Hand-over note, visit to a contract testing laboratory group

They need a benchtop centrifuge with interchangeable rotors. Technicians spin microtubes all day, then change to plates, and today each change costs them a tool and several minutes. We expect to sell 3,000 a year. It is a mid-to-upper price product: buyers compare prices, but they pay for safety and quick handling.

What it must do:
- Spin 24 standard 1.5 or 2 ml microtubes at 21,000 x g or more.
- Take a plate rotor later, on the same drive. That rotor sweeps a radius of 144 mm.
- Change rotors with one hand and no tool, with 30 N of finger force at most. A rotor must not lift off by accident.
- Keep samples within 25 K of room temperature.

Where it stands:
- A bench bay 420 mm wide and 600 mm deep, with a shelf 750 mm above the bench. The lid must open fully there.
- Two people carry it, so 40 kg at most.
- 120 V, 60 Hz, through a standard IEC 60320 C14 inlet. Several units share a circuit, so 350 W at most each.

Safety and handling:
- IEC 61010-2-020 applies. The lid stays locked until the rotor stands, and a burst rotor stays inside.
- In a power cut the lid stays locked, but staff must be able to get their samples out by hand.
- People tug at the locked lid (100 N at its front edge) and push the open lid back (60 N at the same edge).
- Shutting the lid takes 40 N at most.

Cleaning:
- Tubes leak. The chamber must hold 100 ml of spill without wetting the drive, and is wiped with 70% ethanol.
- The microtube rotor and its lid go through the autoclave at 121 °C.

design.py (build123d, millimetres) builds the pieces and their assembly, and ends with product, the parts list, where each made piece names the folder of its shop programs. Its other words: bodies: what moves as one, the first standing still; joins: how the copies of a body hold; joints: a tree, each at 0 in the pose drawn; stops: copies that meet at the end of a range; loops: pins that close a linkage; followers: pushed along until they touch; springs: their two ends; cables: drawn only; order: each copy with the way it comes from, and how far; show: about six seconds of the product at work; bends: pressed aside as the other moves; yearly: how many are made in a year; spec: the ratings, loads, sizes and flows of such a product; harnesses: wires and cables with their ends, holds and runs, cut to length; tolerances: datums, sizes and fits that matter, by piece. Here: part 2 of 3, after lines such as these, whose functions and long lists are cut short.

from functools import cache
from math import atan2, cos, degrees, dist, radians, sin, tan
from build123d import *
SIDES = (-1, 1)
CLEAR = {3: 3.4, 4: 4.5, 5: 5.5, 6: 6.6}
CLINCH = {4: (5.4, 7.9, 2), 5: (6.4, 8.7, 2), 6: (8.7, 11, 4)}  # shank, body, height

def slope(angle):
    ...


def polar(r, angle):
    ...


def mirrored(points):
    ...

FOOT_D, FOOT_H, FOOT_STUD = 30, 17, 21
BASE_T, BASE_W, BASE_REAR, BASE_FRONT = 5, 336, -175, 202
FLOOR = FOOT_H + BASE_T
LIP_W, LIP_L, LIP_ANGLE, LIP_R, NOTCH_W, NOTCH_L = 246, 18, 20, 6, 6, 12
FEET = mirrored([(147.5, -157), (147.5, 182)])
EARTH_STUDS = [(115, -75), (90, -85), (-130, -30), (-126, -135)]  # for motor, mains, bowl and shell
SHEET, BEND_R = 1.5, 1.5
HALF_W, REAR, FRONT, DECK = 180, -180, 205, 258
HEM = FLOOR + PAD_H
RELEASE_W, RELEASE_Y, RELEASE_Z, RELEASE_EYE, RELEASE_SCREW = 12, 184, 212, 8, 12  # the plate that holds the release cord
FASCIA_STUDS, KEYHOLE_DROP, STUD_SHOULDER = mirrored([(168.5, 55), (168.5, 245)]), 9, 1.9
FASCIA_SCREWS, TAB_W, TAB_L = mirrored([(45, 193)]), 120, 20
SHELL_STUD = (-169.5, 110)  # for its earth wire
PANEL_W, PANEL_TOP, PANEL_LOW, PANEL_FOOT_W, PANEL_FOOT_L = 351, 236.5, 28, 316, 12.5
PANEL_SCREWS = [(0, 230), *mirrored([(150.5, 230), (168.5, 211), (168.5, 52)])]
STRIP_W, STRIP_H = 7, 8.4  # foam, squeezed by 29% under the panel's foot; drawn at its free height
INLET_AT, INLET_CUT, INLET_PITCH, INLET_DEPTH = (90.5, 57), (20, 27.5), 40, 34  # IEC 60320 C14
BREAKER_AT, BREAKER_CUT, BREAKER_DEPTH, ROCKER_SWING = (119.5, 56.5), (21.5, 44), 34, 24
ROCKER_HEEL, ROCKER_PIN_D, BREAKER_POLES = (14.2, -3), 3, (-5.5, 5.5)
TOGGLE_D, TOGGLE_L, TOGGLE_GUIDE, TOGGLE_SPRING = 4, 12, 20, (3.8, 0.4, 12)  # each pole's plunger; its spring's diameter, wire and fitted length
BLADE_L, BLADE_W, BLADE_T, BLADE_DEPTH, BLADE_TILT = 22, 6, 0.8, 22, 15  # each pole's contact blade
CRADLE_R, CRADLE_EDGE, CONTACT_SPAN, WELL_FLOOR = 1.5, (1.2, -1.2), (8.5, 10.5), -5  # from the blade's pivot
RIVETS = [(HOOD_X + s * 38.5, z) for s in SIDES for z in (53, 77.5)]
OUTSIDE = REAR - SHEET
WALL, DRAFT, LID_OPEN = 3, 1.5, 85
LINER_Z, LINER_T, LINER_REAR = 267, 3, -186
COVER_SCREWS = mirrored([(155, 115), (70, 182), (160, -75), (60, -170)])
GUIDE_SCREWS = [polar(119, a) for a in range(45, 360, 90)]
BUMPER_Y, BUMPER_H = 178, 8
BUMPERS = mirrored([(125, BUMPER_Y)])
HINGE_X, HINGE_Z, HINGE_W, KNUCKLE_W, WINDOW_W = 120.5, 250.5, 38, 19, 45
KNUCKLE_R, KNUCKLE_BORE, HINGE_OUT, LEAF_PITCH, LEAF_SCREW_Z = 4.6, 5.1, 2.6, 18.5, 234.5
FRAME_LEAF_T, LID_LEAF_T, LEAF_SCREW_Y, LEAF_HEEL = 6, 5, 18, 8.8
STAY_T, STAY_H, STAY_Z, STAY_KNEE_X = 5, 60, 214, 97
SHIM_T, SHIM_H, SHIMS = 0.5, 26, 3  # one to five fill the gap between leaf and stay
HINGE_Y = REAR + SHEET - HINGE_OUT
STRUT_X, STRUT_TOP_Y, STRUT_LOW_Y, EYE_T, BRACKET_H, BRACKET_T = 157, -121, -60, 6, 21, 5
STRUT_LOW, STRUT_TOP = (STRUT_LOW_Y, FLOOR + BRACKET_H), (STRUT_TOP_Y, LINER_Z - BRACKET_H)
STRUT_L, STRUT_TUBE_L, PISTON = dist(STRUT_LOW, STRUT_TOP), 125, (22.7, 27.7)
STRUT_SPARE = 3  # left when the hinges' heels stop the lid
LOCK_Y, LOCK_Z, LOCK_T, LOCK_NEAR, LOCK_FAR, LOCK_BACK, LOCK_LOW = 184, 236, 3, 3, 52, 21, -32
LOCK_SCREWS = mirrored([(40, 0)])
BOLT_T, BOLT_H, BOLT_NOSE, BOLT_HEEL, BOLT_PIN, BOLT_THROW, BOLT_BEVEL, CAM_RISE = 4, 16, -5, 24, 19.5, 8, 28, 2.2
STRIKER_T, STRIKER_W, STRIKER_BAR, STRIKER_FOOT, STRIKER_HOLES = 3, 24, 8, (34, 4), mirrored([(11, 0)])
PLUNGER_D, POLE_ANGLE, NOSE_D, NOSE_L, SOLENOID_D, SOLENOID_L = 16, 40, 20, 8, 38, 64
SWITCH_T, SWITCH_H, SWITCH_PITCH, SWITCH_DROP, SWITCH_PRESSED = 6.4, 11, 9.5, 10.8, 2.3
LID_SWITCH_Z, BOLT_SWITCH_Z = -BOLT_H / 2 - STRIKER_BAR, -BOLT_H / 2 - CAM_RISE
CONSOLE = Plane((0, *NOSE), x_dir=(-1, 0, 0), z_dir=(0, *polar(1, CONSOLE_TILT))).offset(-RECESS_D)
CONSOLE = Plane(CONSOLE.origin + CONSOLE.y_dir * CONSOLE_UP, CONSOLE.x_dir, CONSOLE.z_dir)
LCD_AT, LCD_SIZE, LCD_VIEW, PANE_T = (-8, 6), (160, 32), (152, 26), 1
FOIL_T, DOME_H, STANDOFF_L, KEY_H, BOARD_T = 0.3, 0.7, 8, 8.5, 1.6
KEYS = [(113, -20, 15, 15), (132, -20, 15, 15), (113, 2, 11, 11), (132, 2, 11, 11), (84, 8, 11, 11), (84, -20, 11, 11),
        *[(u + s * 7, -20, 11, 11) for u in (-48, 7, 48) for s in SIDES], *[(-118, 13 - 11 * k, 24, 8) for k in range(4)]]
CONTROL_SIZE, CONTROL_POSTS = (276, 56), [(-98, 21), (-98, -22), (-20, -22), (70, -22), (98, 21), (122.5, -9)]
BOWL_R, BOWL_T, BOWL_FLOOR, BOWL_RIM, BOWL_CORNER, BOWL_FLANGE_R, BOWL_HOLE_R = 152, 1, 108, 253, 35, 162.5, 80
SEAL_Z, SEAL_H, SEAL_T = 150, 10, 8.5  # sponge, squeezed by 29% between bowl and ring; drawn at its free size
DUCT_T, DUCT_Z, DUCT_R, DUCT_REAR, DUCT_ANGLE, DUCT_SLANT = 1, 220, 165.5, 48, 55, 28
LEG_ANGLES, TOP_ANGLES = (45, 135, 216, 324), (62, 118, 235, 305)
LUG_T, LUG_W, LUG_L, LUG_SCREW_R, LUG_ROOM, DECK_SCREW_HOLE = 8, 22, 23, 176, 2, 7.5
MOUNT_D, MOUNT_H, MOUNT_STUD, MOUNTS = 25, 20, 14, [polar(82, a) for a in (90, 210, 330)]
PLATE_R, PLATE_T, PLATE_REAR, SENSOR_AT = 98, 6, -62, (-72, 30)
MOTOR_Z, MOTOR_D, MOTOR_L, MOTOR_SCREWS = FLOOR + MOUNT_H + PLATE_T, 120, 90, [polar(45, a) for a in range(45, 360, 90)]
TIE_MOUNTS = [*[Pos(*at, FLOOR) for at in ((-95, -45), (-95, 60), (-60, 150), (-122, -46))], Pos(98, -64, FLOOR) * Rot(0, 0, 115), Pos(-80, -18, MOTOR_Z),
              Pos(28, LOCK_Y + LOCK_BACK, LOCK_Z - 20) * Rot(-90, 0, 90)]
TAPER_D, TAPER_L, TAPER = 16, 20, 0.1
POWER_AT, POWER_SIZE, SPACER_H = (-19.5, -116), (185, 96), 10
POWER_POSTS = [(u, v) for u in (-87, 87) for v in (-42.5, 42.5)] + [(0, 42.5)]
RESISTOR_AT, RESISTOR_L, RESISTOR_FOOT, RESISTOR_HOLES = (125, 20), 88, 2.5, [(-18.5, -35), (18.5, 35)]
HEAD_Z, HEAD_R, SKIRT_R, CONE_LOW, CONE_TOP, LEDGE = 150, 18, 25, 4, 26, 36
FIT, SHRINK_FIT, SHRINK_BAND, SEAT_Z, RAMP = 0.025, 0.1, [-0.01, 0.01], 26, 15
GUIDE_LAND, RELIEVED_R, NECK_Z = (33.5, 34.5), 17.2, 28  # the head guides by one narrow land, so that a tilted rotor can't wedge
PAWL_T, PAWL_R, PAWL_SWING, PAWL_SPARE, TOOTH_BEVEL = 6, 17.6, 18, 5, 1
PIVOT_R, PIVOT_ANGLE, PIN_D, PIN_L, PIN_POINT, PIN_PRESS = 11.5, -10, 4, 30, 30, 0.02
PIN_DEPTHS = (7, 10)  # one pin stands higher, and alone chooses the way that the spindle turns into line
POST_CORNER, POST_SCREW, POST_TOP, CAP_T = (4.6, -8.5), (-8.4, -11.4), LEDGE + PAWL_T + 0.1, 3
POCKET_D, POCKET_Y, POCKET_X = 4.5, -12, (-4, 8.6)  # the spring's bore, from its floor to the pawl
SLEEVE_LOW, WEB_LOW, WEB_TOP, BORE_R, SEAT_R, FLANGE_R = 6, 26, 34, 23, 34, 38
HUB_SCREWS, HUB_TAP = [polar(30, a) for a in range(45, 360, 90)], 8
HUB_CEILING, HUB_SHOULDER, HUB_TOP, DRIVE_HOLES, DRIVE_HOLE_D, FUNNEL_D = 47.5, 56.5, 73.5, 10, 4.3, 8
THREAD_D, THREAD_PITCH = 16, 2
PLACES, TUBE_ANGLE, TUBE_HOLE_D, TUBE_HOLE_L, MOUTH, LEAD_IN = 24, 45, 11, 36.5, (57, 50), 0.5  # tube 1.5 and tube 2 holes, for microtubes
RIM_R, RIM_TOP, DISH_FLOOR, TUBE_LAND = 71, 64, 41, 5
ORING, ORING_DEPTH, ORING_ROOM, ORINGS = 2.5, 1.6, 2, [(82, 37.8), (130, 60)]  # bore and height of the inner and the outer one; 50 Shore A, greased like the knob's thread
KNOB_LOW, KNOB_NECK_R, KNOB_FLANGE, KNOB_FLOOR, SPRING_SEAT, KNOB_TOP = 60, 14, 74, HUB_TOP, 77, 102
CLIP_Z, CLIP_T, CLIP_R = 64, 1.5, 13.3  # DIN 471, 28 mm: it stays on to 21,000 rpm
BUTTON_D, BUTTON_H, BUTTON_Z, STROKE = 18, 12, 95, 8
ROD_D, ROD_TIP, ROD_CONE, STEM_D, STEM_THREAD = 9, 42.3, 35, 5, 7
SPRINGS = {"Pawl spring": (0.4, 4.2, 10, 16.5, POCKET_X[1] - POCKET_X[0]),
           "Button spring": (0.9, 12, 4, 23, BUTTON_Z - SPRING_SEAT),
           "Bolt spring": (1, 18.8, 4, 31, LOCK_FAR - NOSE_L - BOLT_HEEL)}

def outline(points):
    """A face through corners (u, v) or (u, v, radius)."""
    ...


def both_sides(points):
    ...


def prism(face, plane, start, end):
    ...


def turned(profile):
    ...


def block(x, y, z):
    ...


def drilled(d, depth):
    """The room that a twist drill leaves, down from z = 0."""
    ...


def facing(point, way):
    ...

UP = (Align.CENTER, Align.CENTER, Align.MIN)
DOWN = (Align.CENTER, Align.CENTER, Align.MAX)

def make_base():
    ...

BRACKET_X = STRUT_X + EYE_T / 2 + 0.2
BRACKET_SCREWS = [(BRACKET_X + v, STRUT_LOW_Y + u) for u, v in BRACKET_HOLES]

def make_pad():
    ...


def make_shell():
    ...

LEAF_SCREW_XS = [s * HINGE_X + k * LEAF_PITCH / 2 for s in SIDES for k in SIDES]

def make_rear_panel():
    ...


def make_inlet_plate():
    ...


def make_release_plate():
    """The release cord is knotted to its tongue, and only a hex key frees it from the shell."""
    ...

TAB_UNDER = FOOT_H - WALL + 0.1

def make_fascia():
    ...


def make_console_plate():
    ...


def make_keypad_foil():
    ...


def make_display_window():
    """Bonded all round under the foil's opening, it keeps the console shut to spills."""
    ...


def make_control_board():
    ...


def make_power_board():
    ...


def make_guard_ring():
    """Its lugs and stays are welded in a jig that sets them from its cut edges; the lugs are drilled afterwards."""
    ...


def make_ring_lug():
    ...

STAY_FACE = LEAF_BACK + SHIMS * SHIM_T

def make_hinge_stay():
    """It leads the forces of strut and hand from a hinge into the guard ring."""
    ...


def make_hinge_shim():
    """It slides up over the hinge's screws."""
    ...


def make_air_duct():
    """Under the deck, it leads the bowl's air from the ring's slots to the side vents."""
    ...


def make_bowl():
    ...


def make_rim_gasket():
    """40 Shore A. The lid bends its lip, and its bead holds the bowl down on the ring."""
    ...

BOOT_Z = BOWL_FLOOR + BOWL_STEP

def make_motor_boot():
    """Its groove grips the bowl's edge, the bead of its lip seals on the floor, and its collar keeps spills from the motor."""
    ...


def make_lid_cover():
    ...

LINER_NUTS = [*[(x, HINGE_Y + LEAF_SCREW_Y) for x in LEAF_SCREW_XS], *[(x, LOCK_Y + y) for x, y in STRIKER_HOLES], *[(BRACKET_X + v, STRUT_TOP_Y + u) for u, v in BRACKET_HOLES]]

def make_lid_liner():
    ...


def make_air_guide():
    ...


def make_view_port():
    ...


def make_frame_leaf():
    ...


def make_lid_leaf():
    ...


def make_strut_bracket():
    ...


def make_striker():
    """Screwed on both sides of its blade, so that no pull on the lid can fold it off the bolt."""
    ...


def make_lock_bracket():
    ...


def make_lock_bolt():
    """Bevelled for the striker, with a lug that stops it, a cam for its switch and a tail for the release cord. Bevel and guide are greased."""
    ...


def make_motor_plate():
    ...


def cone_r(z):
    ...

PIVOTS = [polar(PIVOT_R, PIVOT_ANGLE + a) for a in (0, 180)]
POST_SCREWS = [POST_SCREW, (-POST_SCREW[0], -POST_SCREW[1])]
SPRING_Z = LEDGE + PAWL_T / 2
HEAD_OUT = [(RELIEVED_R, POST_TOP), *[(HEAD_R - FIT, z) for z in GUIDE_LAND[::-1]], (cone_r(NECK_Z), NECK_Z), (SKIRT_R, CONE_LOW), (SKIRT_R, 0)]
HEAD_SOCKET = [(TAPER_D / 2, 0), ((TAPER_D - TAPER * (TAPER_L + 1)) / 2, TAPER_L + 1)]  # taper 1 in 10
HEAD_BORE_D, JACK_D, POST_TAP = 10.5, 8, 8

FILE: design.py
def make_drive_head():
    """A pin spanner holds it by the drive pins; an M8 screw in its floor jacks it off the taper."""
    with BuildPart() as p:
        add(turned([*HEAD_OUT, *HEAD_SOCKET, (JACK_D / 2, HEAD_SOCKET[1][1]), (JACK_D / 2, SEAT_Z), (HEAD_BORE_D / 2, SEAT_Z), (HEAD_BORE_D / 2, POST_TOP)]))
        with BuildSketch(Plane.XY.offset(LEDGE)):  # all but two posts, which guide the springs and carry the cap
            Circle(SKIRT_R)
            with PolarLocations(0, 2), Locations(POST_CORNER):
                Rectangle(SKIRT_R, SKIRT_R, align=Align.MAX, mode=Mode.SUBTRACT)
        extrude(amount=PAWL_T + 1, mode=Mode.SUBTRACT)
        with Locations(*[(*at, LEDGE) for at in PIVOTS]):
            Hole((PIN_D - PIN_PRESS) / 2, max(PIN_DEPTHS) + 1)
        with Locations(*[(*at, POST_TOP) for at in POST_SCREWS]):
            Hole(1.5, POST_TAP)
        for turn in (0, 180):
            add(Rot(0, 0, turn) * facing((POST_CORNER[0], POCKET_Y, SPRING_Z), (1, 0, 0)) * drilled(POCKET_D, POST_CORNER[0] - POCKET_X[0]), mode=Mode.SUBTRACT)
    return p.part


PIN_TIP = [(0.1, PIN_L), (PIN_D / 2, PIN_L - (PIN_D / 2 - 0.1) / slope(PIN_POINT))]
PIN_FOOT = [(PIN_D / 2 - 0.3, 0), (PIN_D / 2, 0.8)]


def make_drive_pin():
    """The pawl's pivot. Its point slides into the nearest funnel of the hub, and turns the spindle into line."""
    return turned([(0, PIN_L), *PIN_TIP, *PIN_FOOT[::-1], (0, 0)])


def ramp_z(r):
    return LEDGE + (r - HEAD_R) * slope(RAMP)


PAWL_LOW = LEDGE + 0.05
PAWL_TOP = PAWL_LOW + PAWL_T


def pawl_blank(stock=0):
    """Drawn folded in, then swung out to where it locks; stock is left on both faces for grinding."""
    r, rod, bevel = PAWL_R, ROD_D / 2 + 0.02, PAWL_TOP - TOOTH_BEVEL
    tip = polar(r, -73)
    with BuildPart() as p:
        with BuildSketch(Plane.XY.offset(PAWL_LOW - stock)) as s:
            with BuildLine():
                ThreePointArc(tip, polar(r, -64), polar(r, -55))
                Polyline(polar(r, -55), polar(14.5, -50), (15.5, -6), polar(r, -6), polar(r, 20), (8, 7.5), (-1, 7), (-1, rod), (tip[0], rod), (tip[0], 1),
                         (tip[0] + 8 * slope(PAWL_SWING), -4.2), (tip[0], -12.2), tip)
            make_face()
            fillet(s.vertices(), 0.6)
        extrude(amount=PAWL_T + 2 * stock)
        add(turned([(0, bevel), (rod, bevel), (rod + 2 * slope(ROD_CONE), bevel + 2), (0, bevel + 2)]), mode=Mode.SUBTRACT)
    with BuildPart() as q:
        add(p.part.rotate(Axis((*PIVOTS[0], 0), (0, 0, 1)), PAWL_SWING))
        add(turned([(HEAD_R - 1, ramp_z(HEAD_R - 1) + 0.02), (SKIRT_R, ramp_z(SKIRT_R) + 0.02), (SKIRT_R, LEDGE - 1)]), mode=Mode.SUBTRACT)
    return q.part


def make_pawl():
    """Its nose wedges over the sleeve's ramp; the release rod spreads the teeth. The heel nearly balances the nose, so that it lets go after a fast run."""
    with BuildPart() as p:
        add(pawl_blank())
        with Locations((*PIVOTS[0], SPRING_Z)):
            Hole(PIN_D / 2 + 0.05)
    return p.part


def make_head_cap():
    with BuildPart() as p:
        with BuildSketch():
            Circle(RELIEVED_R)
            for d, places in ((ROD_D + 1, [(0, 0)]), (PIN_D + 0.1, PIVOTS), (3.2, POST_SCREWS)):
                with Locations(*places):
                    Circle(d / 2, mode=Mode.SUBTRACT)
        extrude(amount=CAP_T)
    return p.part


# Rotor

SLEEVE_TOP = ramp_z(BORE_R - 1)
SLEEVE_BORE = [(cone_r(SLEEVE_LOW), SLEEVE_LOW), (HEAD_R, CONE_TOP), (HEAD_R, LEDGE)]
SLEEVE_SKIRT = [(26.5, SLEEVE_LOW), (27, SLEEVE_LOW + 0.5), (27, WEB_LOW - 4), (FLANGE_R - 0.5, WEB_LOW - 4), (FLANGE_R, WEB_LOW - 3.5), (FLANGE_R, WEB_LOW)]
SLEEVE_STEP, SLEEVE_SEAT = WEB_TOP - 0.2, SEAT_R + SHRINK_FIT / 2  # the hub clamps the body's web, not the step
SLEEVE_SPIGOT = [(BORE_R - 0.4, SLEEVE_TOP), (BORE_R - 0.01, SLEEVE_TOP - 0.4), (BORE_R - 0.01, SLEEVE_STEP), (SLEEVE_SEAT - 0.4, SLEEVE_STEP), (SLEEVE_SEAT, SLEEVE_STEP - 0.8),
                 (SLEEVE_SEAT, WEB_LOW), (FLANGE_R, WEB_LOW)]
SLEEVE_RAMP = [(BORE_R - 1, SLEEVE_TOP), (HEAD_R, LEDGE)]


def make_rotor_sleeve():
    """The warmed body is shrunk on, tighter than it grows at top speed. The screws stay in steel."""
    with BuildPart() as p:
        add(turned([*SLEEVE_BORE[::-1], *SLEEVE_SKIRT, *SLEEVE_SPIGOT[-2::-1], SLEEVE_RAMP[0]]))
        with Locations(*[(*at, SLEEVE_STEP) for at in HUB_SCREWS]):
            Hole(2, HUB_TAP)
    return p.part


HUB_FLANGE, HUB_RELIEF = WEB_TOP + 6, (THREAD_D / 2 - 1.5, HUB_SHOULDER + 1.5 * THREAD_PITCH)
HUB_OUT = [(THREAD_D / 2 - 1.3, HUB_TOP), (THREAD_D / 2, HUB_TOP - 1.3), (THREAD_D / 2, HUB_SHOULDER), (25, HUB_SHOULDER), (26, HUB_SHOULDER - 1), (26, HUB_FLANGE),
           (FLANGE_R - 0.5, HUB_FLANGE), (FLANGE_R, HUB_FLANGE - 0.5), (FLANGE_R, WEB_TOP)]
HUB_BORE = [(BORE_R, WEB_TOP), (BORE_R, HUB_CEILING), (ROD_D / 2 + 0.1, HUB_CEILING)]
DRIVE_PLACES = [polar(PIVOT_R, PIVOT_ANGLE + 360 / DRIVE_HOLES * k) for k in range(DRIVE_HOLES)]


def make_rotor_hub():
    """The funnels of its drive holes meet in sharp ridges, and leave no flat for a pin to stand on."""
    with BuildPart() as p:
        add(turned([*HUB_OUT, *HUB_BORE, (HUB_BORE[-1][0], HUB_TOP)]))
        add(turned([(HUB_RELIEF[0], HUB_SHOULDER), (THREAD_D, HUB_SHOULDER), (THREAD_D, HUB_RELIEF[1]), HUB_RELIEF]), mode=Mode.SUBTRACT)
        with Locations(*HUB_SCREWS):
            Hole(CLEAR[4] / 2)
        with Locations(*[facing((*at, HUB_CEILING), (0, 0, -1)) for at in DRIVE_PLACES]):
            CounterSinkHole(DRIVE_HOLE_D / 2, FUNNEL_D / 2, HUB_SHOULDER - HUB_CEILING + 1, 2 * PIN_POINT)
    return p.part


ROTOR_R, ROTOR_LOW = 89, 17
ROTOR_OUT = [(RIM_R - 1, RIM_TOP), (RIM_R, RIM_TOP - 1), (RIM_R, 48), (ROTOR_R, 30), (ROTOR_R, 22.5)]
ROTOR_CHIN = [(83.5, ROTOR_LOW), ROTOR_OUT[-1]]
ROTOR_UNDER = [(78.5, ROTOR_LOW), (69.5, WEB_LOW), (SEAT_R, WEB_LOW)]
ORING_GROOVES = [(d / 2 + ORING, z - 1.7, z + 1.7) for d, z in ORINGS]
SEAL_BORES, LID_PLUGS = ([r - less for r, _, _ in ORING_GROOVES] for less in (ORING_DEPTH, ORING_ROOM))
LAND = [(MOUTH[0] + s * TUBE_LAND, MOUTH[1] + s * TUBE_LAND) for s in (1, -1)]  # below its inner edge is room for a cap's hinge and a finger
ROTOR_DISH = [(SEAL_BORES[1], RIM_TOP), (SEAL_BORES[1], LAND[0][1]), *LAND, (LAND[1][0], DISH_FLOOR), (SEAL_BORES[0], DISH_FLOOR), (SEAL_BORES[0], WEB_TOP), (SEAT_R, WEB_TOP)]
TUBE_PLACES = [Rot(0, 0, 360 / PLACES * k) * Pos(MOUTH[0], 0, MOUTH[1]) * Rot(0, -TUBE_ANGLE, 0) for k in range(PLACES)]


def make_rotor_body():
    """It is balanced last, with sleeve, hub and screws in place."""
    with BuildPart() as p:
        add(turned([*ROTOR_OUT, ROTOR_CHIN[0], *ROTOR_UNDER, *ROTOR_DISH[::-1]]))
        for r, low, high in ORING_GROOVES:
            add(turned([(r - ORING, low), (r, low), (r, high), (r - ORING, high)]), mode=Mode.SUBTRACT)
        r = TUBE_HOLE_D / 2
        hole = drilled(TUBE_HOLE_D, TUBE_HOLE_L) + turned([(0, -LEAD_IN), (r, -LEAD_IN), (r + 2 * LEAD_IN, LEAD_IN), (0, LEAD_IN)])
        add([place * hole for place in TUBE_PLACES], mode=Mode.SUBTRACT)
    return p.part


LID_BRIM, LID_BOSS, LID_T = RIM_TOP + 0.3, CLIP_Z + CLIP_T + 0.1, 2.5
LID_CEILING, LID_LIFT = KNOB_FLANGE - LID_T, 45


def lid_plug(k, inner_root, outer_root):
    """A skirt that slides into an O-ring: 2 thick at its tip, with draft and a lead-in."""
    r, tip = LID_PLUGS[k], ORINGS[k][1] - 3.2
    return [(r - 2 - (inner_root - tip) * slope(0.6), inner_root), (r - 2, tip), (r - 0.8, tip), (r - 0.02, tip + 1.6), (r + (outer_root - tip - 3.2) * slope(0.6), outer_root)]


LID_INSIDE = [(KNOB_NECK_R + 0.1, KNOB_FLANGE), (KNOB_NECK_R + 0.2, LID_BOSS), (KNOB_NECK_R + LID_T, LID_BOSS), (KNOB_NECK_R + LID_T + 0.1, LID_CEILING, 1),
              *lid_plug(0, LID_CEILING, LID_CEILING), (57, LID_CEILING, 6), *lid_plug(1, LID_BRIM + LID_T, LID_BRIM), (RIM_R, LID_BRIM)]


def make_rotor_lid():
    """Its two skirts shut the tubes in a ring-shaped room that no hole leads out of; spinning presses both tighter."""
    return turned([*LID_INSIDE, (RIM_R - 0.03, LID_BRIM + LID_T, 0.8), (66.2, LID_BRIM + LID_T, 1), (58, KNOB_FLANGE, 8)])


KNOB_NECK = [(KNOB_NECK_R - 0.5, KNOB_LOW), (KNOB_NECK_R, KNOB_LOW + 0.5), (KNOB_NECK_R, KNOB_FLANGE), (21.5, KNOB_FLANGE), (22, KNOB_FLANGE + 0.5), (22, KNOB_FLANGE + 3)]
KNOB_WAIST = [(22, KNOB_FLANGE + 3), (14, KNOB_FLANGE + 5), (14, KNOB_TOP - 11), (22, KNOB_TOP - 7)]
KNOB_CROWN = [(20.5, KNOB_TOP), (22, KNOB_TOP - 1.5), (22, KNOB_TOP - 7)]
KNOB_BORE = [(BUTTON_D / 2 + 0.15, KNOB_TOP), (BUTTON_D / 2 + 0.15, BUTTON_Z - STROKE), (7, BUTTON_Z - STROKE), (7, SPRING_SEAT), (STEM_D / 2 + 0.1, SPRING_SEAT)]
KNOB_RELIEF = (THREAD_D / 2 + 0.3, KNOB_FLOOR - 3)
CLIP_GROOVE = (CLIP_Z - 0.1, CLIP_Z + CLIP_T)


def make_rotor_knob():
    """It turns freely in the rotor's lid, and stops on the hub, which sets the height of the release rod."""
    with BuildPart() as p:
        add(turned([*KNOB_NECK, *KNOB_WAIST[1:], *KNOB_CROWN[-2::-1], *KNOB_BORE, (KNOB_BORE[-1][0], KNOB_FLOOR), (KNOB_RELIEF[0], KNOB_FLOOR), KNOB_RELIEF,
                    (THREAD_D / 2, KNOB_RELIEF[1]), (THREAD_D / 2, KNOB_LOW)]))
        add(turned([(r, CLIP_GROOVE[k]) for r, k in ((CLIP_R, 0), (20, 0), (20, 1), (CLIP_R, 1))]), mode=Mode.SUBTRACT)
    return p.part


ROD_POINT = [(0.4, ROD_TIP), (ROD_D / 2, ROD_TIP + (ROD_D / 2 - 0.4) / slope(ROD_CONE)), (ROD_D / 2, KNOB_FLOOR)]
ROD_STEM = [(1.5, BUTTON_Z + STEM_THREAD), (2, BUTTON_Z + STEM_THREAD - 0.5), (2, BUTTON_Z), (STEM_D / 2, BUTTON_Z), (STEM_D / 2, KNOB_FLOOR), (ROD_D / 2, KNOB_FLOOR)]
ROD_RELIEF = (1.45, BUTTON_Z + 1.5)


def make_release_rod():
    with BuildPart() as p:
        add(turned([(0, ROD_TIP), *ROD_POINT, *ROD_STEM[-2::-1], (0, ROD_STEM[0][1])]))
        add(turned([(ROD_RELIEF[0], BUTTON_Z), (3, BUTTON_Z), (3, ROD_RELIEF[1]), ROD_RELIEF]), mode=Mode.SUBTRACT)
    return p.part


BUTTON_OUT = [(BUTTON_D / 2 - 1, BUTTON_H), (BUTTON_D / 2, BUTTON_H - 1), (BUTTON_D / 2, 0)]
BUTTON_TAP = STEM_THREAD + 1.2
MARK_R, MARK_D, MARK_DEPTH = 5, 4, 0.5


def make_release_button():
    """The mark off its centre shows through the lid's port whether the rotor turns. It is drilled after anodising."""
    return turned([(0, BUTTON_H), *BUTTON_OUT, (2, 0), (2, BUTTON_TAP), (0, BUTTON_TAP)]) - Pos(MARK_R, 0, BUTTON_H) * drilled(MARK_D, MARK_DEPTH)


def tube_of(outer, wall, length):
    return turned([(outer / 2 - wall, 0), (outer / 2, 0), (outer / 2, length), (outer / 2 - wall, length)])


def make_pawl_spring():
    return coil("Pawl spring")


def make_button_spring():
    return coil("Button spring")


def make_bolt_spring():
    return coil("Bolt spring")


def coil(name):
    wire, outer, _, _, fitted = SPRINGS[name]
    return tube_of(outer, wire, fitted)


# Bought parts

def screw(d, length, head, key, pointed=False):
    tip = [(d * 0.1, -length), (d / 2, d * 0.8 - length)] if pointed else [(d * 0.38, -length), (d / 2, d * 0.12 - length)]
    with BuildPart() as p:
        add(turned([(0, -length), *tip, *head, (0, head[-1][1])]))
        with BuildSketch(Plane.XY.offset(head[-1][1])):
            RegularPolygon(key / 2, 6, major_radius=False)
        extrude(amount=-0.3 * d, mode=Mode.SUBTRACT)
    return p.part


def cap_screw(d, length):
    r, key = {3: (2.75, 2.5), 4: (3.5, 3), 5: (4.25, 4), 6: (5, 5)}[d]
    return screw(d, length, [(d / 2, 0), (r, 0), (r, 0.9 * d), (0.9 * r, d)], key)


def button_screw(d, length):
    r, key = {3: (2.85, 2), 5: (4.75, 3), 6: (5.25, 4)}[d]
    return screw(d, length, [(d / 2, 0), (r, 0), (r, 0.08 * d), (0.9 * r, 0.22 * d), (0.43 * r, 0.55 * d)], key)


def tapping_screw(d, length):
    return screw(d, length, [(d / 2, 0), (0.95 * d, 0), (0.95 * d, 0.48 * d), (0.62 * d, 0.83 * d)], 0.55 * d, True)


def sunk_screw(length):
    return screw(3, length, [(1.5, -1.86), (3.36, 0)], 2)


def shoulder_screw():
    return screw(5, EYE_T + 6.4, [(2.5, -EYE_T - 0.4), (2.98, -EYE_T - 0.4), (2.98, 0), (5, 0), (5, 4.5)], 3)


def fascia_stud():
    return screw(4.2, 13, [(2.1, -STUD_SHOULDER), (2.5, -STUD_SHOULDER), (2.5, 0), (4, 0), (4, 1.5), (2.8, 2.6)], 2.5, True)


def nut(d, across, height):
    with BuildPart() as p:
        with BuildSketch():
            RegularPolygon(across / 2, 6, major_radius=False)
            Circle(d / 2, mode=Mode.SUBTRACT)
        extrude(amount=height)
    return p.part


def lock_nut(d):
    across, hexagon, height = {3: (5.5, 2.4, 4), 4: (7, 3.2, 5), 6: (10, 5.2, 7)}[d]
    return nut(d, across, hexagon) + tube_of(0.9 * across, 0.45 * across - d / 2, height)


def weld_stud():
    return turned([(0, 0), (2.75, 0), (2.75, 1), (2, 1), (2, 10), (0, 10)])


WASHERS = 1.1  # a spring washer and an ISO 10673 plain one, captive under the head


def switch_screw():
    return screw(2, 10 - WASHERS, [(1, 0), (2.25, 0), (2.25, WASHERS), (1.9, WASHERS), (1.9, WASHERS + 2)], 1.5)


def clinch_nut(d):
    shank, body, height = CLINCH[d]
    return turned([(d / 2, -0.9), (shank / 2, -0.9), (shank / 2, 0), (body / 2, 0), (body / 2, height), (d / 2, height)])


def rivet(d, grip):
    head = [(0.88 * d, 0), (0.75 * d, 0.33 * d), (0.4 * d, 0.55 * d), (0, 0.6 * d)]
    return turned([(d / 2, 0), *head, *[(r, -grip - z) for r, z in head[::-1]], (d / 2, -grip)])


def blind_rivet():
    grip = 2 * SHEET
    return turned([(1.5, 0), (3.1, 0), (2.7, 0.6), (0.9, 1), (0.9, -1), (0, -1), (0, -grip - 2.5), (1.6, -grip - 2.5), (2.3, -grip - 1), (2.3, -grip), (1.5, -grip)])


def board_spacer():
    with BuildPart() as p:
        add(nut(3, 5.5, SPACER_H))
        Cylinder(1.5, 3, align=UP)
        Cylinder(1.5, BASE_T, align=DOWN)
    return p.part


def foot():
    return turned([(0, 0), (FOOT_D / 2, 0, 1), (FOOT_D / 2, FOOT_H), (3, FOOT_H), (3, FOOT_H + FOOT_STUD), (0, FOOT_H + FOOT_STUD)])


def motor_mount():
    r = MOUNT_D / 2
    return turned([(0, -MOUNT_STUD), (3, -MOUNT_STUD), (3, 0), (r, 0), (r, 2), (r - 2, MOUNT_H / 2, 12), (r, MOUNT_H - 2), (r, MOUNT_H), (3, MOUNT_H),
                   (3, MOUNT_H + MOUNT_STUD), (0, MOUNT_H + MOUNT_STUD)])


def motor_frame():
    r = MOTOR_D / 2
    with BuildPart() as p:
        add(turned([(0, 0), (r, 0), (r, 20), (r - 2, 20), (r - 2, MOTOR_L - 25), (r, MOTOR_L - 25), (r, MOTOR_L, 10), (22, MOTOR_L), (22, MOTOR_L + 8),
                    (8.55, MOTOR_L + 8), (8.55, 10), (0, 10)]))
        with Locations(*MOTOR_SCREWS):
            Cylinder(3, 14, align=UP, mode=Mode.SUBTRACT)
    return p.part


def motor_shaft():
    z = HEAD_Z - MOTOR_Z
    return turned([(0, 10.05), (8.5, 10.05), (8.5, z - 2), (TAPER_D / 2, z - 2), (TAPER_D / 2, z), ((TAPER_D - TAPER * TAPER_L) / 2, z + TAPER_L),
                   (2.5, z + TAPER_L), (2.5, z + 6), (0, z + 6)])


def accelerometer():
    with BuildPart() as p:
        with BuildSketch():
            RegularPolygon(8, 6)
        extrude(amount=6)
        Cylinder(6.5, 18, align=UP)
        Cylinder(2.5, 5, align=DOWN)
    return p.part


def brake_resistor():
    with BuildPart() as p:
        Box(47, RESISTOR_L, RESISTOR_FOOT, align=UP)
        Box(27, RESISTOR_L, 24, align=UP)
        with Locations(*RESISTOR_HOLES):
            Hole(1.6)
    return p.part


def tie_mount():
    with BuildPart() as p:
        Box(19, 19, 1.5, align=UP)
        Box(6, 8, 5, align=UP)
        add(block((-3, 3), (-2.2, 2.2), (1.5, 3.5)), mode=Mode.SUBTRACT)
    return p.part


def mains_inlet():
    """IEC 60320 C14 with a mains filter, standing upright; the panel's face is z = 0."""
    with BuildPart() as p:
        with BuildSketch():
            add(both_sides([(3.5, -24, 3), (11.5, -13, 3), (11.5, 13, 3), (3.5, 24, 3)]))
        extrude(amount=3)
        with BuildSketch(Plane.XY.offset(4)):
            RectangleRounded(22, 30, 3)
        extrude(amount=-4)
        with BuildSketch():
            RectangleRounded(INLET_CUT[0] - 0.4, INLET_CUT[1] - 0.4, 2)
        extrude(amount=-INLET_DEPTH)
        with BuildSketch(Plane.XY.offset(4)):
            add(outline([(8, -12.2, 1.5), (8, 12.2, 1.5), (-3.5, 12.2), (-8, 7.5), (-8, -7.5), (-3.5, -12.2)]))
        extrude(amount=-17, mode=Mode.SUBTRACT)
        for (x, y), reach in zip(INLET_PINS, (-1, -1, 2)):
            add(block((x - 2, x + 2), (y - 1, y + 1), (-14, reach)))
            add(block((x - 2.4, x + 2.4), (y - 0.4, y + 0.4), (-INLET_DEPTH - 8, -INLET_DEPTH)))
        with Locations((0, 0, 3)), GridLocations(0, INLET_PITCH, 1, 2):
            CounterSinkHole(1.6, 3.36, counter_sink_angle=90)
    return p.part


INLET_PINS = [(2, 7), (2, -7), (-2, 0)]  # neutral, line, earth
BREAKER_TABS = [(x, y) for y in (14, -14) for x in BREAKER_POLES]
TOGGLE_NOSE = (BLADE_DEPTH * cos(radians(BLADE_TILT)) - TOGGLE_D / 2) / cos(radians(ROCKER_SWING / 2 + BLADE_TILT))
TOGGLE_TOP = TOGGLE_L - TOGGLE_D / 2 - TOGGLE_NOSE
TOGGLE_SEAT = TOGGLE_TOP + TOGGLE_SPRING[2]


def breaker():
    """Each pole has a well with a cradle between a contact and a rest."""
    w, h = BREAKER_CUT
    ledge = (Rot(-ROCKER_SWING / 2, 0, 0) * Pos(0, *ROCKER_HEEL)).position.Z
    contact = [(y, -y * slope(BLADE_TILT) - BLADE_T / cos(radians(BLADE_TILT))) for y in CONTACT_SPAN]
    floor = [(y, WELL_FLOOR) for y in (CRADLE_EDGE[0], *CONTACT_SPAN, BLADE_L / 2 + 1)]
    with BuildSketch() as well:
        add(both_sides([CRADLE_EDGE, *floor[:2], *contact, *floor[2:], (floor[-1][0], BLADE_DEPTH)]))
        Circle(CRADLE_R + 0.03)
    with BuildPart() as p:
        with BuildSketch():
            RectangleRounded(24.5, 52, 2.5)
        extrude(amount=2)
        with BuildSketch():
            RectangleRounded(21, 35, 3)
        extrude(amount=3.5)
        Box(w - 0.2, h - 0.2, BREAKER_DEPTH, align=DOWN)
        chamfer(p.edges().group_by(Axis.Z)[0], 0.5)  # lead-in
        for s in SIDES:  # snap catches
            add(prism(outline([(s * (h / 2 - 0.2), -2 * SHEET), (s * (h / 2 + 0.5), -2 * SHEET), (s * (h / 2 - 0.2), -10)]), Plane.YZ, -4, 4))
        add(block((-8.6, 8.6), (-15.5, 15.5), (ledge, 4)), mode=Mode.SUBTRACT)
        Cylinder(ROCKER_PIN_D / 2 + 0.03, 20.2, rotation=(0, 90, 0), mode=Mode.SUBTRACT)
        with Locations(*[(x, 0, -BLADE_DEPTH) for x in BREAKER_POLES]):
            add(prism(well.sketch, Plane.YZ, -BLADE_W / 2 - 0.1, BLADE_W / 2 + 0.1), mode=Mode.SUBTRACT)
        for x, y in BREAKER_TABS:
            add(block((x - 3.15, x + 3.15), (y - 0.4, y + 0.4), (-BREAKER_DEPTH - 8, -BREAKER_DEPTH)))
    return p.part


def rocker():
    """Its two stems guide the greased plungers; its heels stop on the ledges of the housing."""
    with BuildPart() as p:
        add(prism(outline([*mirrored([ROCKER_HEEL]), (13, 6.5, 1), (0, 4.5, 25), (-13, 6.5, 1)]), Plane.YZ, -8.5, 8.5))
        Cylinder(ROCKER_PIN_D / 2, 20, rotation=(0, 90, 0))
        with Locations(*[(x, 0, -TOGGLE_GUIDE) for x in BREAKER_POLES]):
            Cylinder(TOGGLE_D / 2 + 0.9, TOGGLE_GUIDE, align=UP)
            Cylinder(TOGGLE_D / 2 + 0.05, TOGGLE_GUIDE + TOGGLE_SEAT, align=UP, mode=Mode.SUBTRACT)
    return p.part


def breaker_plunger():
    with BuildPart() as p:
        Cylinder(TOGGLE_D / 2, TOGGLE_L - TOGGLE_D / 2, align=DOWN)
        with Locations((0, 0, TOGGLE_D / 2 - TOGGLE_L)):
            Sphere(TOGGLE_D / 2)
    return p.part


def breaker_blade():
    """It tips from its rest onto the contact as the plunger crosses its cradle."""
    with BuildPart() as p:
        with BuildSketch(Plane.YZ):
            Circle(CRADLE_R)
            Rectangle(BLADE_L, CRADLE_R, align=(Align.CENTER, Align.MIN), mode=Mode.SUBTRACT)
            Rectangle(BLADE_L, BLADE_T, align=(Align.CENTER, Align.MAX))
        extrude(amount=BLADE_W / 2, both=True)
    return p.part


def eye(z):
    with BuildPart() as p:
        with BuildSketch(Plane.YZ), Locations((0, z)):
            Circle(6.5)
            Circle(3.05, mode=Mode.SUBTRACT)
        extrude(amount=EYE_T / 2, both=True)
    return p.part


def swung(y, z, angle):
    """Where a point of the lid lies when it is open."""
    r, a = dist((y, z), (HINGE_Y, HINGE_Z)), degrees(atan2(z - HINGE_Z, y - HINGE_Y))
    dy, dz = polar(r, a + angle)
    return HINGE_Y + dy, HINGE_Z + dz


STRUT_STROKE = round(dist(STRUT_LOW, swung(*STRUT_TOP, LID_OPEN)) - STRUT_L, 2)


def strut_tube():
    """The piston stays short of the rod's guide when the lid is fully open."""
    guide = PISTON[1] + STRUT_STROKE + STRUT_SPARE
    with BuildPart() as p:
        add(turned([(0, 5), (2.9, 5), (2.9, 16), (7.5, 16, 1), (7.5, 16 + STRUT_TUBE_L, 1), (3, 16 + STRUT_TUBE_L), (3, guide), (6, guide), (6, 20), (0, 20)]))
        add(eye(0))
    return p.part


def strut_rod():
    with BuildPart() as p:
        add(turned([(0, PISTON[0]), (5.95, PISTON[0]), (5.95, PISTON[1]), (2.95, PISTON[1]), (2.95, STRUT_L - 5), (0, STRUT_L - 5)]))
        add(eye(STRUT_L))
    return p.part


PLUNGER_TIP, PLUNGER_END, POLE_R = BOLT_PIN - 4, 74, 1.5
POLE_END = PLUNGER_END + (PLUNGER_D / 2 - POLE_R) / slope(POLE_ANGLE / 2)


def solenoid():
    r, end = SOLENOID_D / 2, LOCK_FAR + SOLENOID_L
    return turned([(PLUNGER_D / 2 + 0.05, LOCK_FAR - NOSE_L), (NOSE_D / 2, LOCK_FAR - NOSE_L), (NOSE_D / 2, LOCK_FAR), (r, LOCK_FAR), (r, end, 1), (0, end),
                   (0, POLE_END + BOLT_THROW), (POLE_R + 0.05, POLE_END + BOLT_THROW), (PLUNGER_D / 2 + 0.05, PLUNGER_END + BOLT_THROW)])


def plunger():
    with BuildPart() as p:
        add(Rot(0, 90, 0) * turned([(0, PLUNGER_TIP), (PLUNGER_D / 2, PLUNGER_TIP), (PLUNGER_D / 2, PLUNGER_END), (POLE_R, POLE_END), (0, POLE_END)]))
        add(block((PLUNGER_TIP, BOLT_HEEL + 0.3), (-BOLT_T / 2 - 0.1, BOLT_T / 2 + 0.1), (-PLUNGER_D, PLUNGER_D)), mode=Mode.SUBTRACT)
        with Locations(facing((BOLT_PIN, 0, 0), (0, 1, 0))):
            Hole(1.5)
    return p.part


def microswitch():
    """The tip of its pressed button is the origin."""
    top = -SWITCH_PRESSED
    with BuildPart() as p:
        add(block((-SWITCH_T / 2, SWITCH_T / 2), (-10, 10), (top - SWITCH_H, top)))
        with Locations((0, -8, top - SWITCH_H), (0, 8, top - SWITCH_H)):
            Box(2, 0.6, 3.5, align=DOWN)
        Cylinder(1.05, 8, align=DOWN, mode=Mode.SUBTRACT)
        with Locations(*[facing((0, s * SWITCH_PITCH / 2, -SWITCH_DROP), (1, 0, 0)) for s in SIDES]):
            Hole(1.15)
    return p.part


def switch_button():
    return turned([(0, 0), (1, 0, 0.9), (1, -6), (0, -6)])


def key_switch():
    with BuildPart() as p:
        Box(6, 6, 3.6, align=UP)
        with Locations((0, 0, 3.6)):
            Hole(1.8, 1.5)
    return p.part


def key_stem():
    return turned([(0, 2.6), (1.75, 2.6), (1.6, KEY_H), (0, KEY_H)])


def oring(bore, z):
    return Pos(0, 0, z) * Torus((bore + ORING) / 2, ORING / 2)


def circlip():
    with BuildPart() as p:
        add(tube_of(2 * CLIP_R + 6.4, 3.2, CLIP_T - 0.05))
        add(block((0, 30), (-1.5, 1.5), (0, CLIP_T)), mode=Mode.SUBTRACT)
    return p.part


def microtube():
    """1.5 ml, with its cap shut; the underside of its rim is z = 0."""
    return turned([(0, 2.4), (6.5, 2.4), (6.5, 0), (5.4, 0), (5.3, -20), (2, -38, 1.5), (0, -38)]) - turned([(0, -1), (4.5, -1), (4.4, -20), (1.2, -37), (0, -37)])

TO_REAR, TO_FRONT, TO_LEFT, TO_RIGHT, UPWARD, DOWNWARD = (0, -1, 0), (0, 1, 0), (1, 0, 0), (-1, 0, 0), (0, 0, 1), (0, 0, -1)
HEAD, LOCK = Pos(0, 0, HEAD_Z), Pos(0, LOCK_Y, LOCK_Z)
HINGES = [Pos(s * HINGE_X, HINGE_Y, HINGE_Z) for s in SIDES]
STRUT_WAY = Vector(0, STRUT_TOP[0] - STRUT_LOW[0], STRUT_TOP[1] - STRUT_LOW[1]).normalized()
STRUT = Location(Plane((STRUT_X, *STRUT_LOW), x_dir=(1, 0, 0), z_dir=STRUT_WAY))
INLET, BREAKER = (Pos(x, OUTSIDE, z) * Rot(90, 0, 0) for x, z in (INLET_AT, BREAKER_AT))
ROCKER = BREAKER * Rot(ROCKER_SWING / 2, 0, 0)
LID_SWITCH, BOLT_SWITCH = LOCK * Pos(LOCK_NEAR - SWITCH_T / 2, 0, LID_SWITCH_Z), LOCK * Pos(LOCK_NEAR + LOCK_T + SWITCH_T / 2, 0, BOLT_SWITCH_Z)
PANEL, CONTROL = Location(CONSOLE), Location(CONSOLE.offset(SHEET - STANDOFF_L - BOARD_T))
POWER = Pos(*POWER_AT, FLOOR + SPACER_H)
STUDS = [*[(Pos(*at, FLOOR), BASE_T) for at in EARTH_STUDS], (facing((SHELL_STUD[0], REAR + SHEET, SHELL_STUD[1]), TO_FRONT), SHEET)]  # masked from the paint
BONDS = [facing((-108, -15, BOWL_FLOOR), DOWNWARD), facing((72, REAR + SHEET, 65), TO_FRONT)]  # on bowl and inlet plate

if __name__ == "__main__":
    pad, lug, pawl, pawl_spring, bracket = make_pad(), make_ring_lug(), make_pawl(), make_pawl_spring(), make_strut_bracket()
    frame_leaf, lid_leaf, stay, shim, pin = make_frame_leaf(), make_lid_leaf(), make_hinge_stay(), make_hinge_shim(), make_drive_pin()
    assembly = Compound(children=[
        Pos(0, 0, FOOT_H) * make_base(),  # Base-1
        *[Pos(*at, FLOOR) * pad for at in FEET],  # Pad
        *[Pos(*at) * foot() for at in FEET],  # Foot
        *[at * Pos(0, 0, -t) * Cylinder(2, 16, align=UP) for at, t in STUDS],  # Earth stud
        *[at * Pos(0, 0, 1) * lock_nut(4) for at, _ in STUDS],  # Earth nut
        *[at * weld_stud() for at in BONDS],  # Earth weld stud
        *[at * Pos(0, 0, 2) * lock_nut(4) for at in BONDS],  # Bond nut
        *[at * tie_mount() for at in TIE_MOUNTS],  # Tie mount
        Pos(0, OUTSIDE + PANEL_FOOT_L - STRIP_W / 2, (FLOOR + PANEL_LOW) / 2) * Box(LIP_W, STRIP_W, STRIP_H),  # Contact strip-1
        make_shell(),  # Shell-1
        *[Pos(*at, HEM + SHEET) * clinch_nut(6) for at in FEET],  # Foot nut
        *[facing((x, REAR + SHEET, z), TO_FRONT) * clinch_nut(4) for x, z in PANEL_SCREWS],  # Panel nut
        make_rear_panel(),  # Rear panel-1
        *[facing((x, OUTSIDE, z), TO_REAR) * tube_of(9, 2.35, 0.8) for x, z in PANEL_SCREWS],  # Panel washer
        *[facing((x, OUTSIDE - 0.8, z), TO_REAR) * cap_screw(4, 8) for x, z in PANEL_SCREWS],  # Panel screw
        make_inlet_plate(),  # Inlet plate-1
        *[facing((x, OUTSIDE, z), TO_REAR) * blind_rivet() for x, z in RIVETS],  # Blind rivet
        INLET * mains_inlet(),  # Mains inlet-1
        *[INLET * Pos(0, s * INLET_PITCH / 2, 3) * sunk_screw(10) for s in SIDES],  # Inlet screw
        *[INLET * facing((0, s * INLET_PITCH / 2, -2 * SHEET), DOWNWARD) * lock_nut(3) for s in SIDES],  # Inlet nut
        BREAKER * breaker(),  # Breaker-1
        ROCKER * rocker(),  # Breaker rocker-1
        *[ROCKER * Pos(x, 0, TOGGLE_TOP) * breaker_plunger() for x in BREAKER_POLES],  # Breaker plunger
        *[ROCKER * Pos(x, 0, TOGGLE_TOP) * tube_of(*TOGGLE_SPRING) for x in BREAKER_POLES],  # Breaker spring
        *[BREAKER * Pos(x, 0, -BLADE_DEPTH) * Rot(-BLADE_TILT, 0, 0) * breaker_blade() for x in BREAKER_POLES],  # Breaker blade
        make_fascia(),  # Fascia-1
        *[facing((x, FRONT - STUD_SHOULDER, z), TO_REAR) * fascia_stud() for x, z in FASCIA_STUDS],  # Fascia stud
        *[facing((*at, TAB_UNDER), DOWNWARD) * tube_of(10, 2.35, 1) for at in FASCIA_SCREWS],  # Fascia washer
        *[facing((*at, TAB_UNDER - 1), DOWNWARD) * button_screw(5, 10) for at in FASCIA_SCREWS],  # Fascia screw
        PANEL * make_console_plate(),  # Console plate-1
        PANEL * Pos(0, 0, SHEET) * make_keypad_foil(),  # Keypad foil-1
        PANEL * Pos(*LCD_AT, SHEET - PANE_T) * make_display_window(),  # Display window-1
        *[PANEL * Pos(*at, SHEET) * Rot(180, 0, 0) * tube_of(4.2, 0.6, STANDOFF_L) for at in CONTROL_POSTS],  # Console standoff
        CONTROL * make_control_board(),  # Control board-1
        *[CONTROL * Pos(*at) * Rot(180, 0, 0) * cap_screw(3, 6) for at in CONTROL_POSTS],  # Control screw
        *[CONTROL * Pos(*k[:2], BOARD_T) * key_switch() for k in KEYS],  # Key switch
        *[CONTROL * Pos(*k[:2], BOARD_T) * key_stem() for k in KEYS],  # Key stem
        CONTROL * Pos(*LCD_AT, BOARD_T) * Box(*LCD_SIZE, STANDOFF_L - PANE_T - 0.3, align=UP),  # Display-1
        Pos(HALF_W, RELEASE_Y, RELEASE_Z) * make_release_plate(),  # Release plate-1
        facing((HALF_W - SHEET, RELEASE_Y, RELEASE_Z - RELEASE_SCREW), TO_RIGHT) * clinch_nut(5),  # Release nut-1
        facing((HALF_W + SHEET, RELEASE_Y, RELEASE_Z - RELEASE_SCREW), TO_LEFT) * button_screw(5, 8),  # Release screw-1
        Pos(0, 0, FLOOR) * make_guard_ring(),  # Guard ring-1
        *[Rot(0, 0, a) * Pos(LUG_SCREW_R, 0, z) * lug for angles, z in ((LEG_ANGLES, FLOOR), (TOP_ANGLES, DECK - SHEET - LUG_T)) for a in angles],  # Ring lug
        *[Pos(0, 0, STAY_Z) * Rot(0, a, 0) * stay for a in (180, 0)],  # Hinge stay
        Pos(0, 0, DUCT_Z) * make_air_duct(),  # Air duct-1
        *[facing((*polar(LUG_SCREW_R, a), FOOT_H), DOWNWARD) * cap_screw(6, 12) for a in LEG_ANGLES],  # Ring screw
        *[Pos(*polar(LUG_SCREW_R, a), DECK) * button_screw(6, 10) for a in TOP_ANGLES],  # Deck screw
        Pos(0, 0, BOWL_FLOOR) * make_bowl(),  # Bowl-1
        Pos(0, 0, SEAL_Z) * tube_of(2 * (BOWL_R + BOWL_T + SEAL_T), SEAL_T, SEAL_H),  # Bowl seal-1
        Pos(0, 0, DECK) * make_rim_gasket(),  # Rim gasket-1
        Pos(0, 0, BOOT_Z) * make_motor_boot(),  # Motor boot-1
        make_lid_cover(),  # Lid cover-1
        Pos(0, 0, LINER_Z) * make_lid_liner(),  # Lid liner-1
        *[facing((*at, LINER_Z), DOWNWARD) * tapping_screw(4.2, 13) for at in COVER_SCREWS],  # Cover screw
        Pos(0, 0, LINER_Z) * make_air_guide(),  # Air guide-1
        *[Pos(*at, LINER_Z + LINER_T) * tapping_screw(2.9, 9.5) for at in GUIDE_SCREWS],  # Guide screw
        Pos(0, 0, LINER_Z) * make_view_port(),  # View port-1
        *[Pos(*at, LINER_Z) * Cone(6.7, 8, BUMPER_H, align=DOWN) for at in BUMPERS],  # Lid bumper
        *[at * frame_leaf for at in HINGES],  # Frame leaf
        *[at * lid_leaf for at in HINGES],  # Lid leaf
        *[at * Pos(HINGE_W / 2, 0, 0) * Rot(0, 90, 0) * rivet(5, HINGE_W) for at in HINGES],  # Hinge pin
        *[Pos(s * HINGE_X, STAY_FACE - k * SHIM_T, LEAF_SCREW_Z) * Rot(90, 0, 0) * shim for k in range(SHIMS) for s in SIDES],  # Hinge shim
        *[facing((x, REAR, LEAF_SCREW_Z), TO_REAR) * tube_of(10, 2.35, 1) for x in LEAF_SCREW_XS],  # Hinge washer
        *[facing((x, REAR - 1, LEAF_SCREW_Z), TO_REAR) * cap_screw(5, 16) for x in LEAF_SCREW_XS],  # Hinge screw
        *[Pos(*at, LINER_Z + LINER_T) * clinch_nut(5) for at in LINER_NUTS],  # Liner nut
        *[facing((*at, LINER_Z - t), DOWNWARD) * button_screw(5, 10) for at, t in zip(LINER_NUTS, [LID_LEAF_T] * 4 + [STRIKER_FOOT[1]] * 2 + [BRACKET_T] * 2)],  # Liner screw
        Pos(BRACKET_X, STRUT_LOW_Y, FLOOR) * Rot(0, 0, -90) * bracket,  # Strut bracket-1
        Pos(BRACKET_X, STRUT_TOP_Y, LINER_Z) * Rot(180, 0, 0) * Rot(0, 0, -90) * bracket,  # Strut bracket-2
        *[Pos(*at, FLOOR + BRACKET_T) * button_screw(5, 10) for at in BRACKET_SCREWS],  # Bracket screw
        STRUT * strut_tube(),  # Gas strut-1
        STRUT * strut_rod(),  # Gas strut rod-1
        *[facing((BRACKET_X - EYE_T - 0.4, *at), TO_RIGHT) * shoulder_screw() for at in (STRUT_LOW, STRUT_TOP)],  # Strut screw
        LOCK * make_striker(),  # Striker-1
        LOCK * make_lock_bracket(),  # Lock bracket-1
        *[facing((x, LOCK_Y + y, DECK - SHEET - LOCK_T), DOWNWARD) * clinch_nut(5) for x, y in LOCK_SCREWS],  # Lock nut
        *[Pos(x, LOCK_Y + y, DECK) * button_screw(5, 8) for x, y in LOCK_SCREWS],  # Lock screw
        LOCK * make_lock_bolt(),  # Lock bolt-1
        LOCK * facing((BOLT_HEEL, 0, 0), TO_LEFT) * make_bolt_spring(),  # Bolt spring-1
        LOCK * Rot(0, 90, 0) * solenoid(),  # Solenoid-1
        LOCK * plunger(),  # Solenoid plunger-1
        LOCK * Pos(LOCK_FAR - LOCK_T, 0, 0) * Rot(0, -90, 0) * Rot(0, 0, 30) * nut(NOSE_D, 24, 4),  # Solenoid nut-1
        LOCK * facing((BOLT_PIN, -PLUNGER_D / 2, 0), TO_FRONT) * tube_of(3, 0.6, PLUNGER_D),  # Bolt pin-1
        *[at * microswitch() for at in (LID_SWITCH, BOLT_SWITCH)],  # Lock switch
        *[at * switch_button() for at in (LID_SWITCH, BOLT_SWITCH)],  # Lock switch button
        *[at * facing((w * SWITCH_T / 2, s * SWITCH_PITCH / 2, -SWITCH_DROP), (w, 0, 0)) * switch_screw() for at, w in ((LID_SWITCH, -1), (BOLT_SWITCH, 1)) for s in SIDES],  # Switch screw
        *[Pos(*at, FLOOR) * motor_mount() for at in MOUNTS],  # Motor mount
        Pos(0, 0, MOTOR_Z - PLATE_T) * make_motor_plate(),  # Motor plate-1
        *[facing((*at, z), way) * lock_nut(6) for z, way in ((FOOT_H, DOWNWARD), (MOTOR_Z, UPWARD)) for at in MOUNTS],  # Mount nut
        Pos(0, 0, MOTOR_Z) * motor_frame(),  # Motor-1
        Pos(0, 0, MOTOR_Z) * motor_shaft(),  # Motor shaft-1
        *[facing((*at, MOTOR_Z - PLATE_T), DOWNWARD) * cap_screw(6, 16) for at in MOTOR_SCREWS],  # Motor screw
        Pos(*SENSOR_AT, MOTOR_Z) * accelerometer(),  # Imbalance sensor-1
        *[POWER * Pos(*at, -SPACER_H) * board_spacer() for at in POWER_POSTS],  # Board spacer
        POWER * make_power_board(),  # Power board-1
        *[POWER * Pos(*at, BOARD_T) * cap_screw(3, 6) for at in POWER_POSTS],  # Board screw
        Pos(*RESISTOR_AT, FLOOR) * brake_resistor(),  # Brake resistor-1
        *[Pos(*RESISTOR_AT, FLOOR + RESISTOR_FOOT) * Pos(*at) * cap_screw(3, 6) for at in RESISTOR_HOLES],  # Resistor screw
        HEAD * make_drive_head(),  # Drive head-1
        HEAD * Pos(0, 0, SEAT_Z) * tube_of(10, 2.35, 1),  # Head washer-1
        HEAD * Pos(0, 0, SEAT_Z + 1) * cap_screw(5, 16),  # Head screw-1
        *[HEAD * Pos(*at, LEDGE - depth) * pin for at, depth in zip(PIVOTS, PIN_DEPTHS)],  # Drive pin
        *[HEAD * Rot(0, 0, a) * pawl for a in (0, 180)],  # Pawl
        *[HEAD * Rot(0, 0, a) * facing((POCKET_X[0], POCKET_Y, SPRING_Z), TO_LEFT) * pawl_spring for a in (0, 180)],  # Pawl spring
        HEAD * Pos(0, 0, POST_TOP) * make_head_cap(),  # Head cap-1
        *[HEAD * Pos(*at, POST_TOP + CAP_T) * button_screw(3, 8) for at in POST_SCREWS],  # Cap screw
        HEAD * make_rotor_body(),  # Rotor body-1
        HEAD * make_rotor_sleeve(),  # Rotor sleeve-1
        HEAD * make_rotor_hub(),  # Rotor hub-1
        *[HEAD * Pos(*at, HUB_FLANGE) * cap_screw(4, 12) for at in HUB_SCREWS],  # Hub screw
        HEAD * oring(*ORINGS[0]),  # Inner O-ring-1
        HEAD * oring(*ORINGS[1]),  # Outer O-ring-1
        HEAD * make_rotor_lid(),  # Rotor lid-1
        HEAD * make_rotor_knob(),  # Rotor knob-1
        HEAD * Pos(0, 0, CLIP_Z) * circlip(),  # Circlip-1
        HEAD * make_release_rod(),  # Release rod-1
        HEAD * Pos(0, 0, SPRING_SEAT) * make_button_spring(),  # Button spring-1
        HEAD * Pos(0, 0, BUTTON_Z) * make_release_button(),  # Release button-1
        *[HEAD * place * Pos(0, 0, 0.25) * microtube() for place in TUBE_PLACES[::PLACES // 2]],  # Microtube
    ])


def copies(name, last, first=1):
    return [f"{name}-{k}" for k in range(first, last + 1)]


def made(name, material, finish, **more):
    return name, {"folder": name.lower().replace(" ", "_"), "material": material, "finish": finish, **more}


def unit(name, sold_as, finish, material, grams, *threads, **more):
    listed = [{"male": male, "d": d, "pitch": pitch, "from": a, "to": b} for male, d, pitch, a, b in threads]
    return name, {"bought": sold_as, "finish": finish, "material": material, "grams": grams, **({"threads": listed} if listed else {}), **more}


def put(what, way, travel, **more):
    return {"put": [what] if isinstance(what, str) else what, "from": list(way), "travel": travel, **more}


def lead(what, *moves):
    return {"put": [what] if isinstance(what, str) else what, "path": list(moves)}


def group(name, first, *steps):
    return {"group": name, "steps": [{"put": [first]}, *steps]}


def joint(name, kind, on, at, axis, span=None, **more):
    return {"name": name, "type": kind, "on": on, "moves": name, "at": list(at), "axis": list(axis), **({"range": span} if span else {}), **more}


def end(on, by, at, out, **more):
    return {"on": on, "by": by, "at": list(at), "out": list(out), **more}
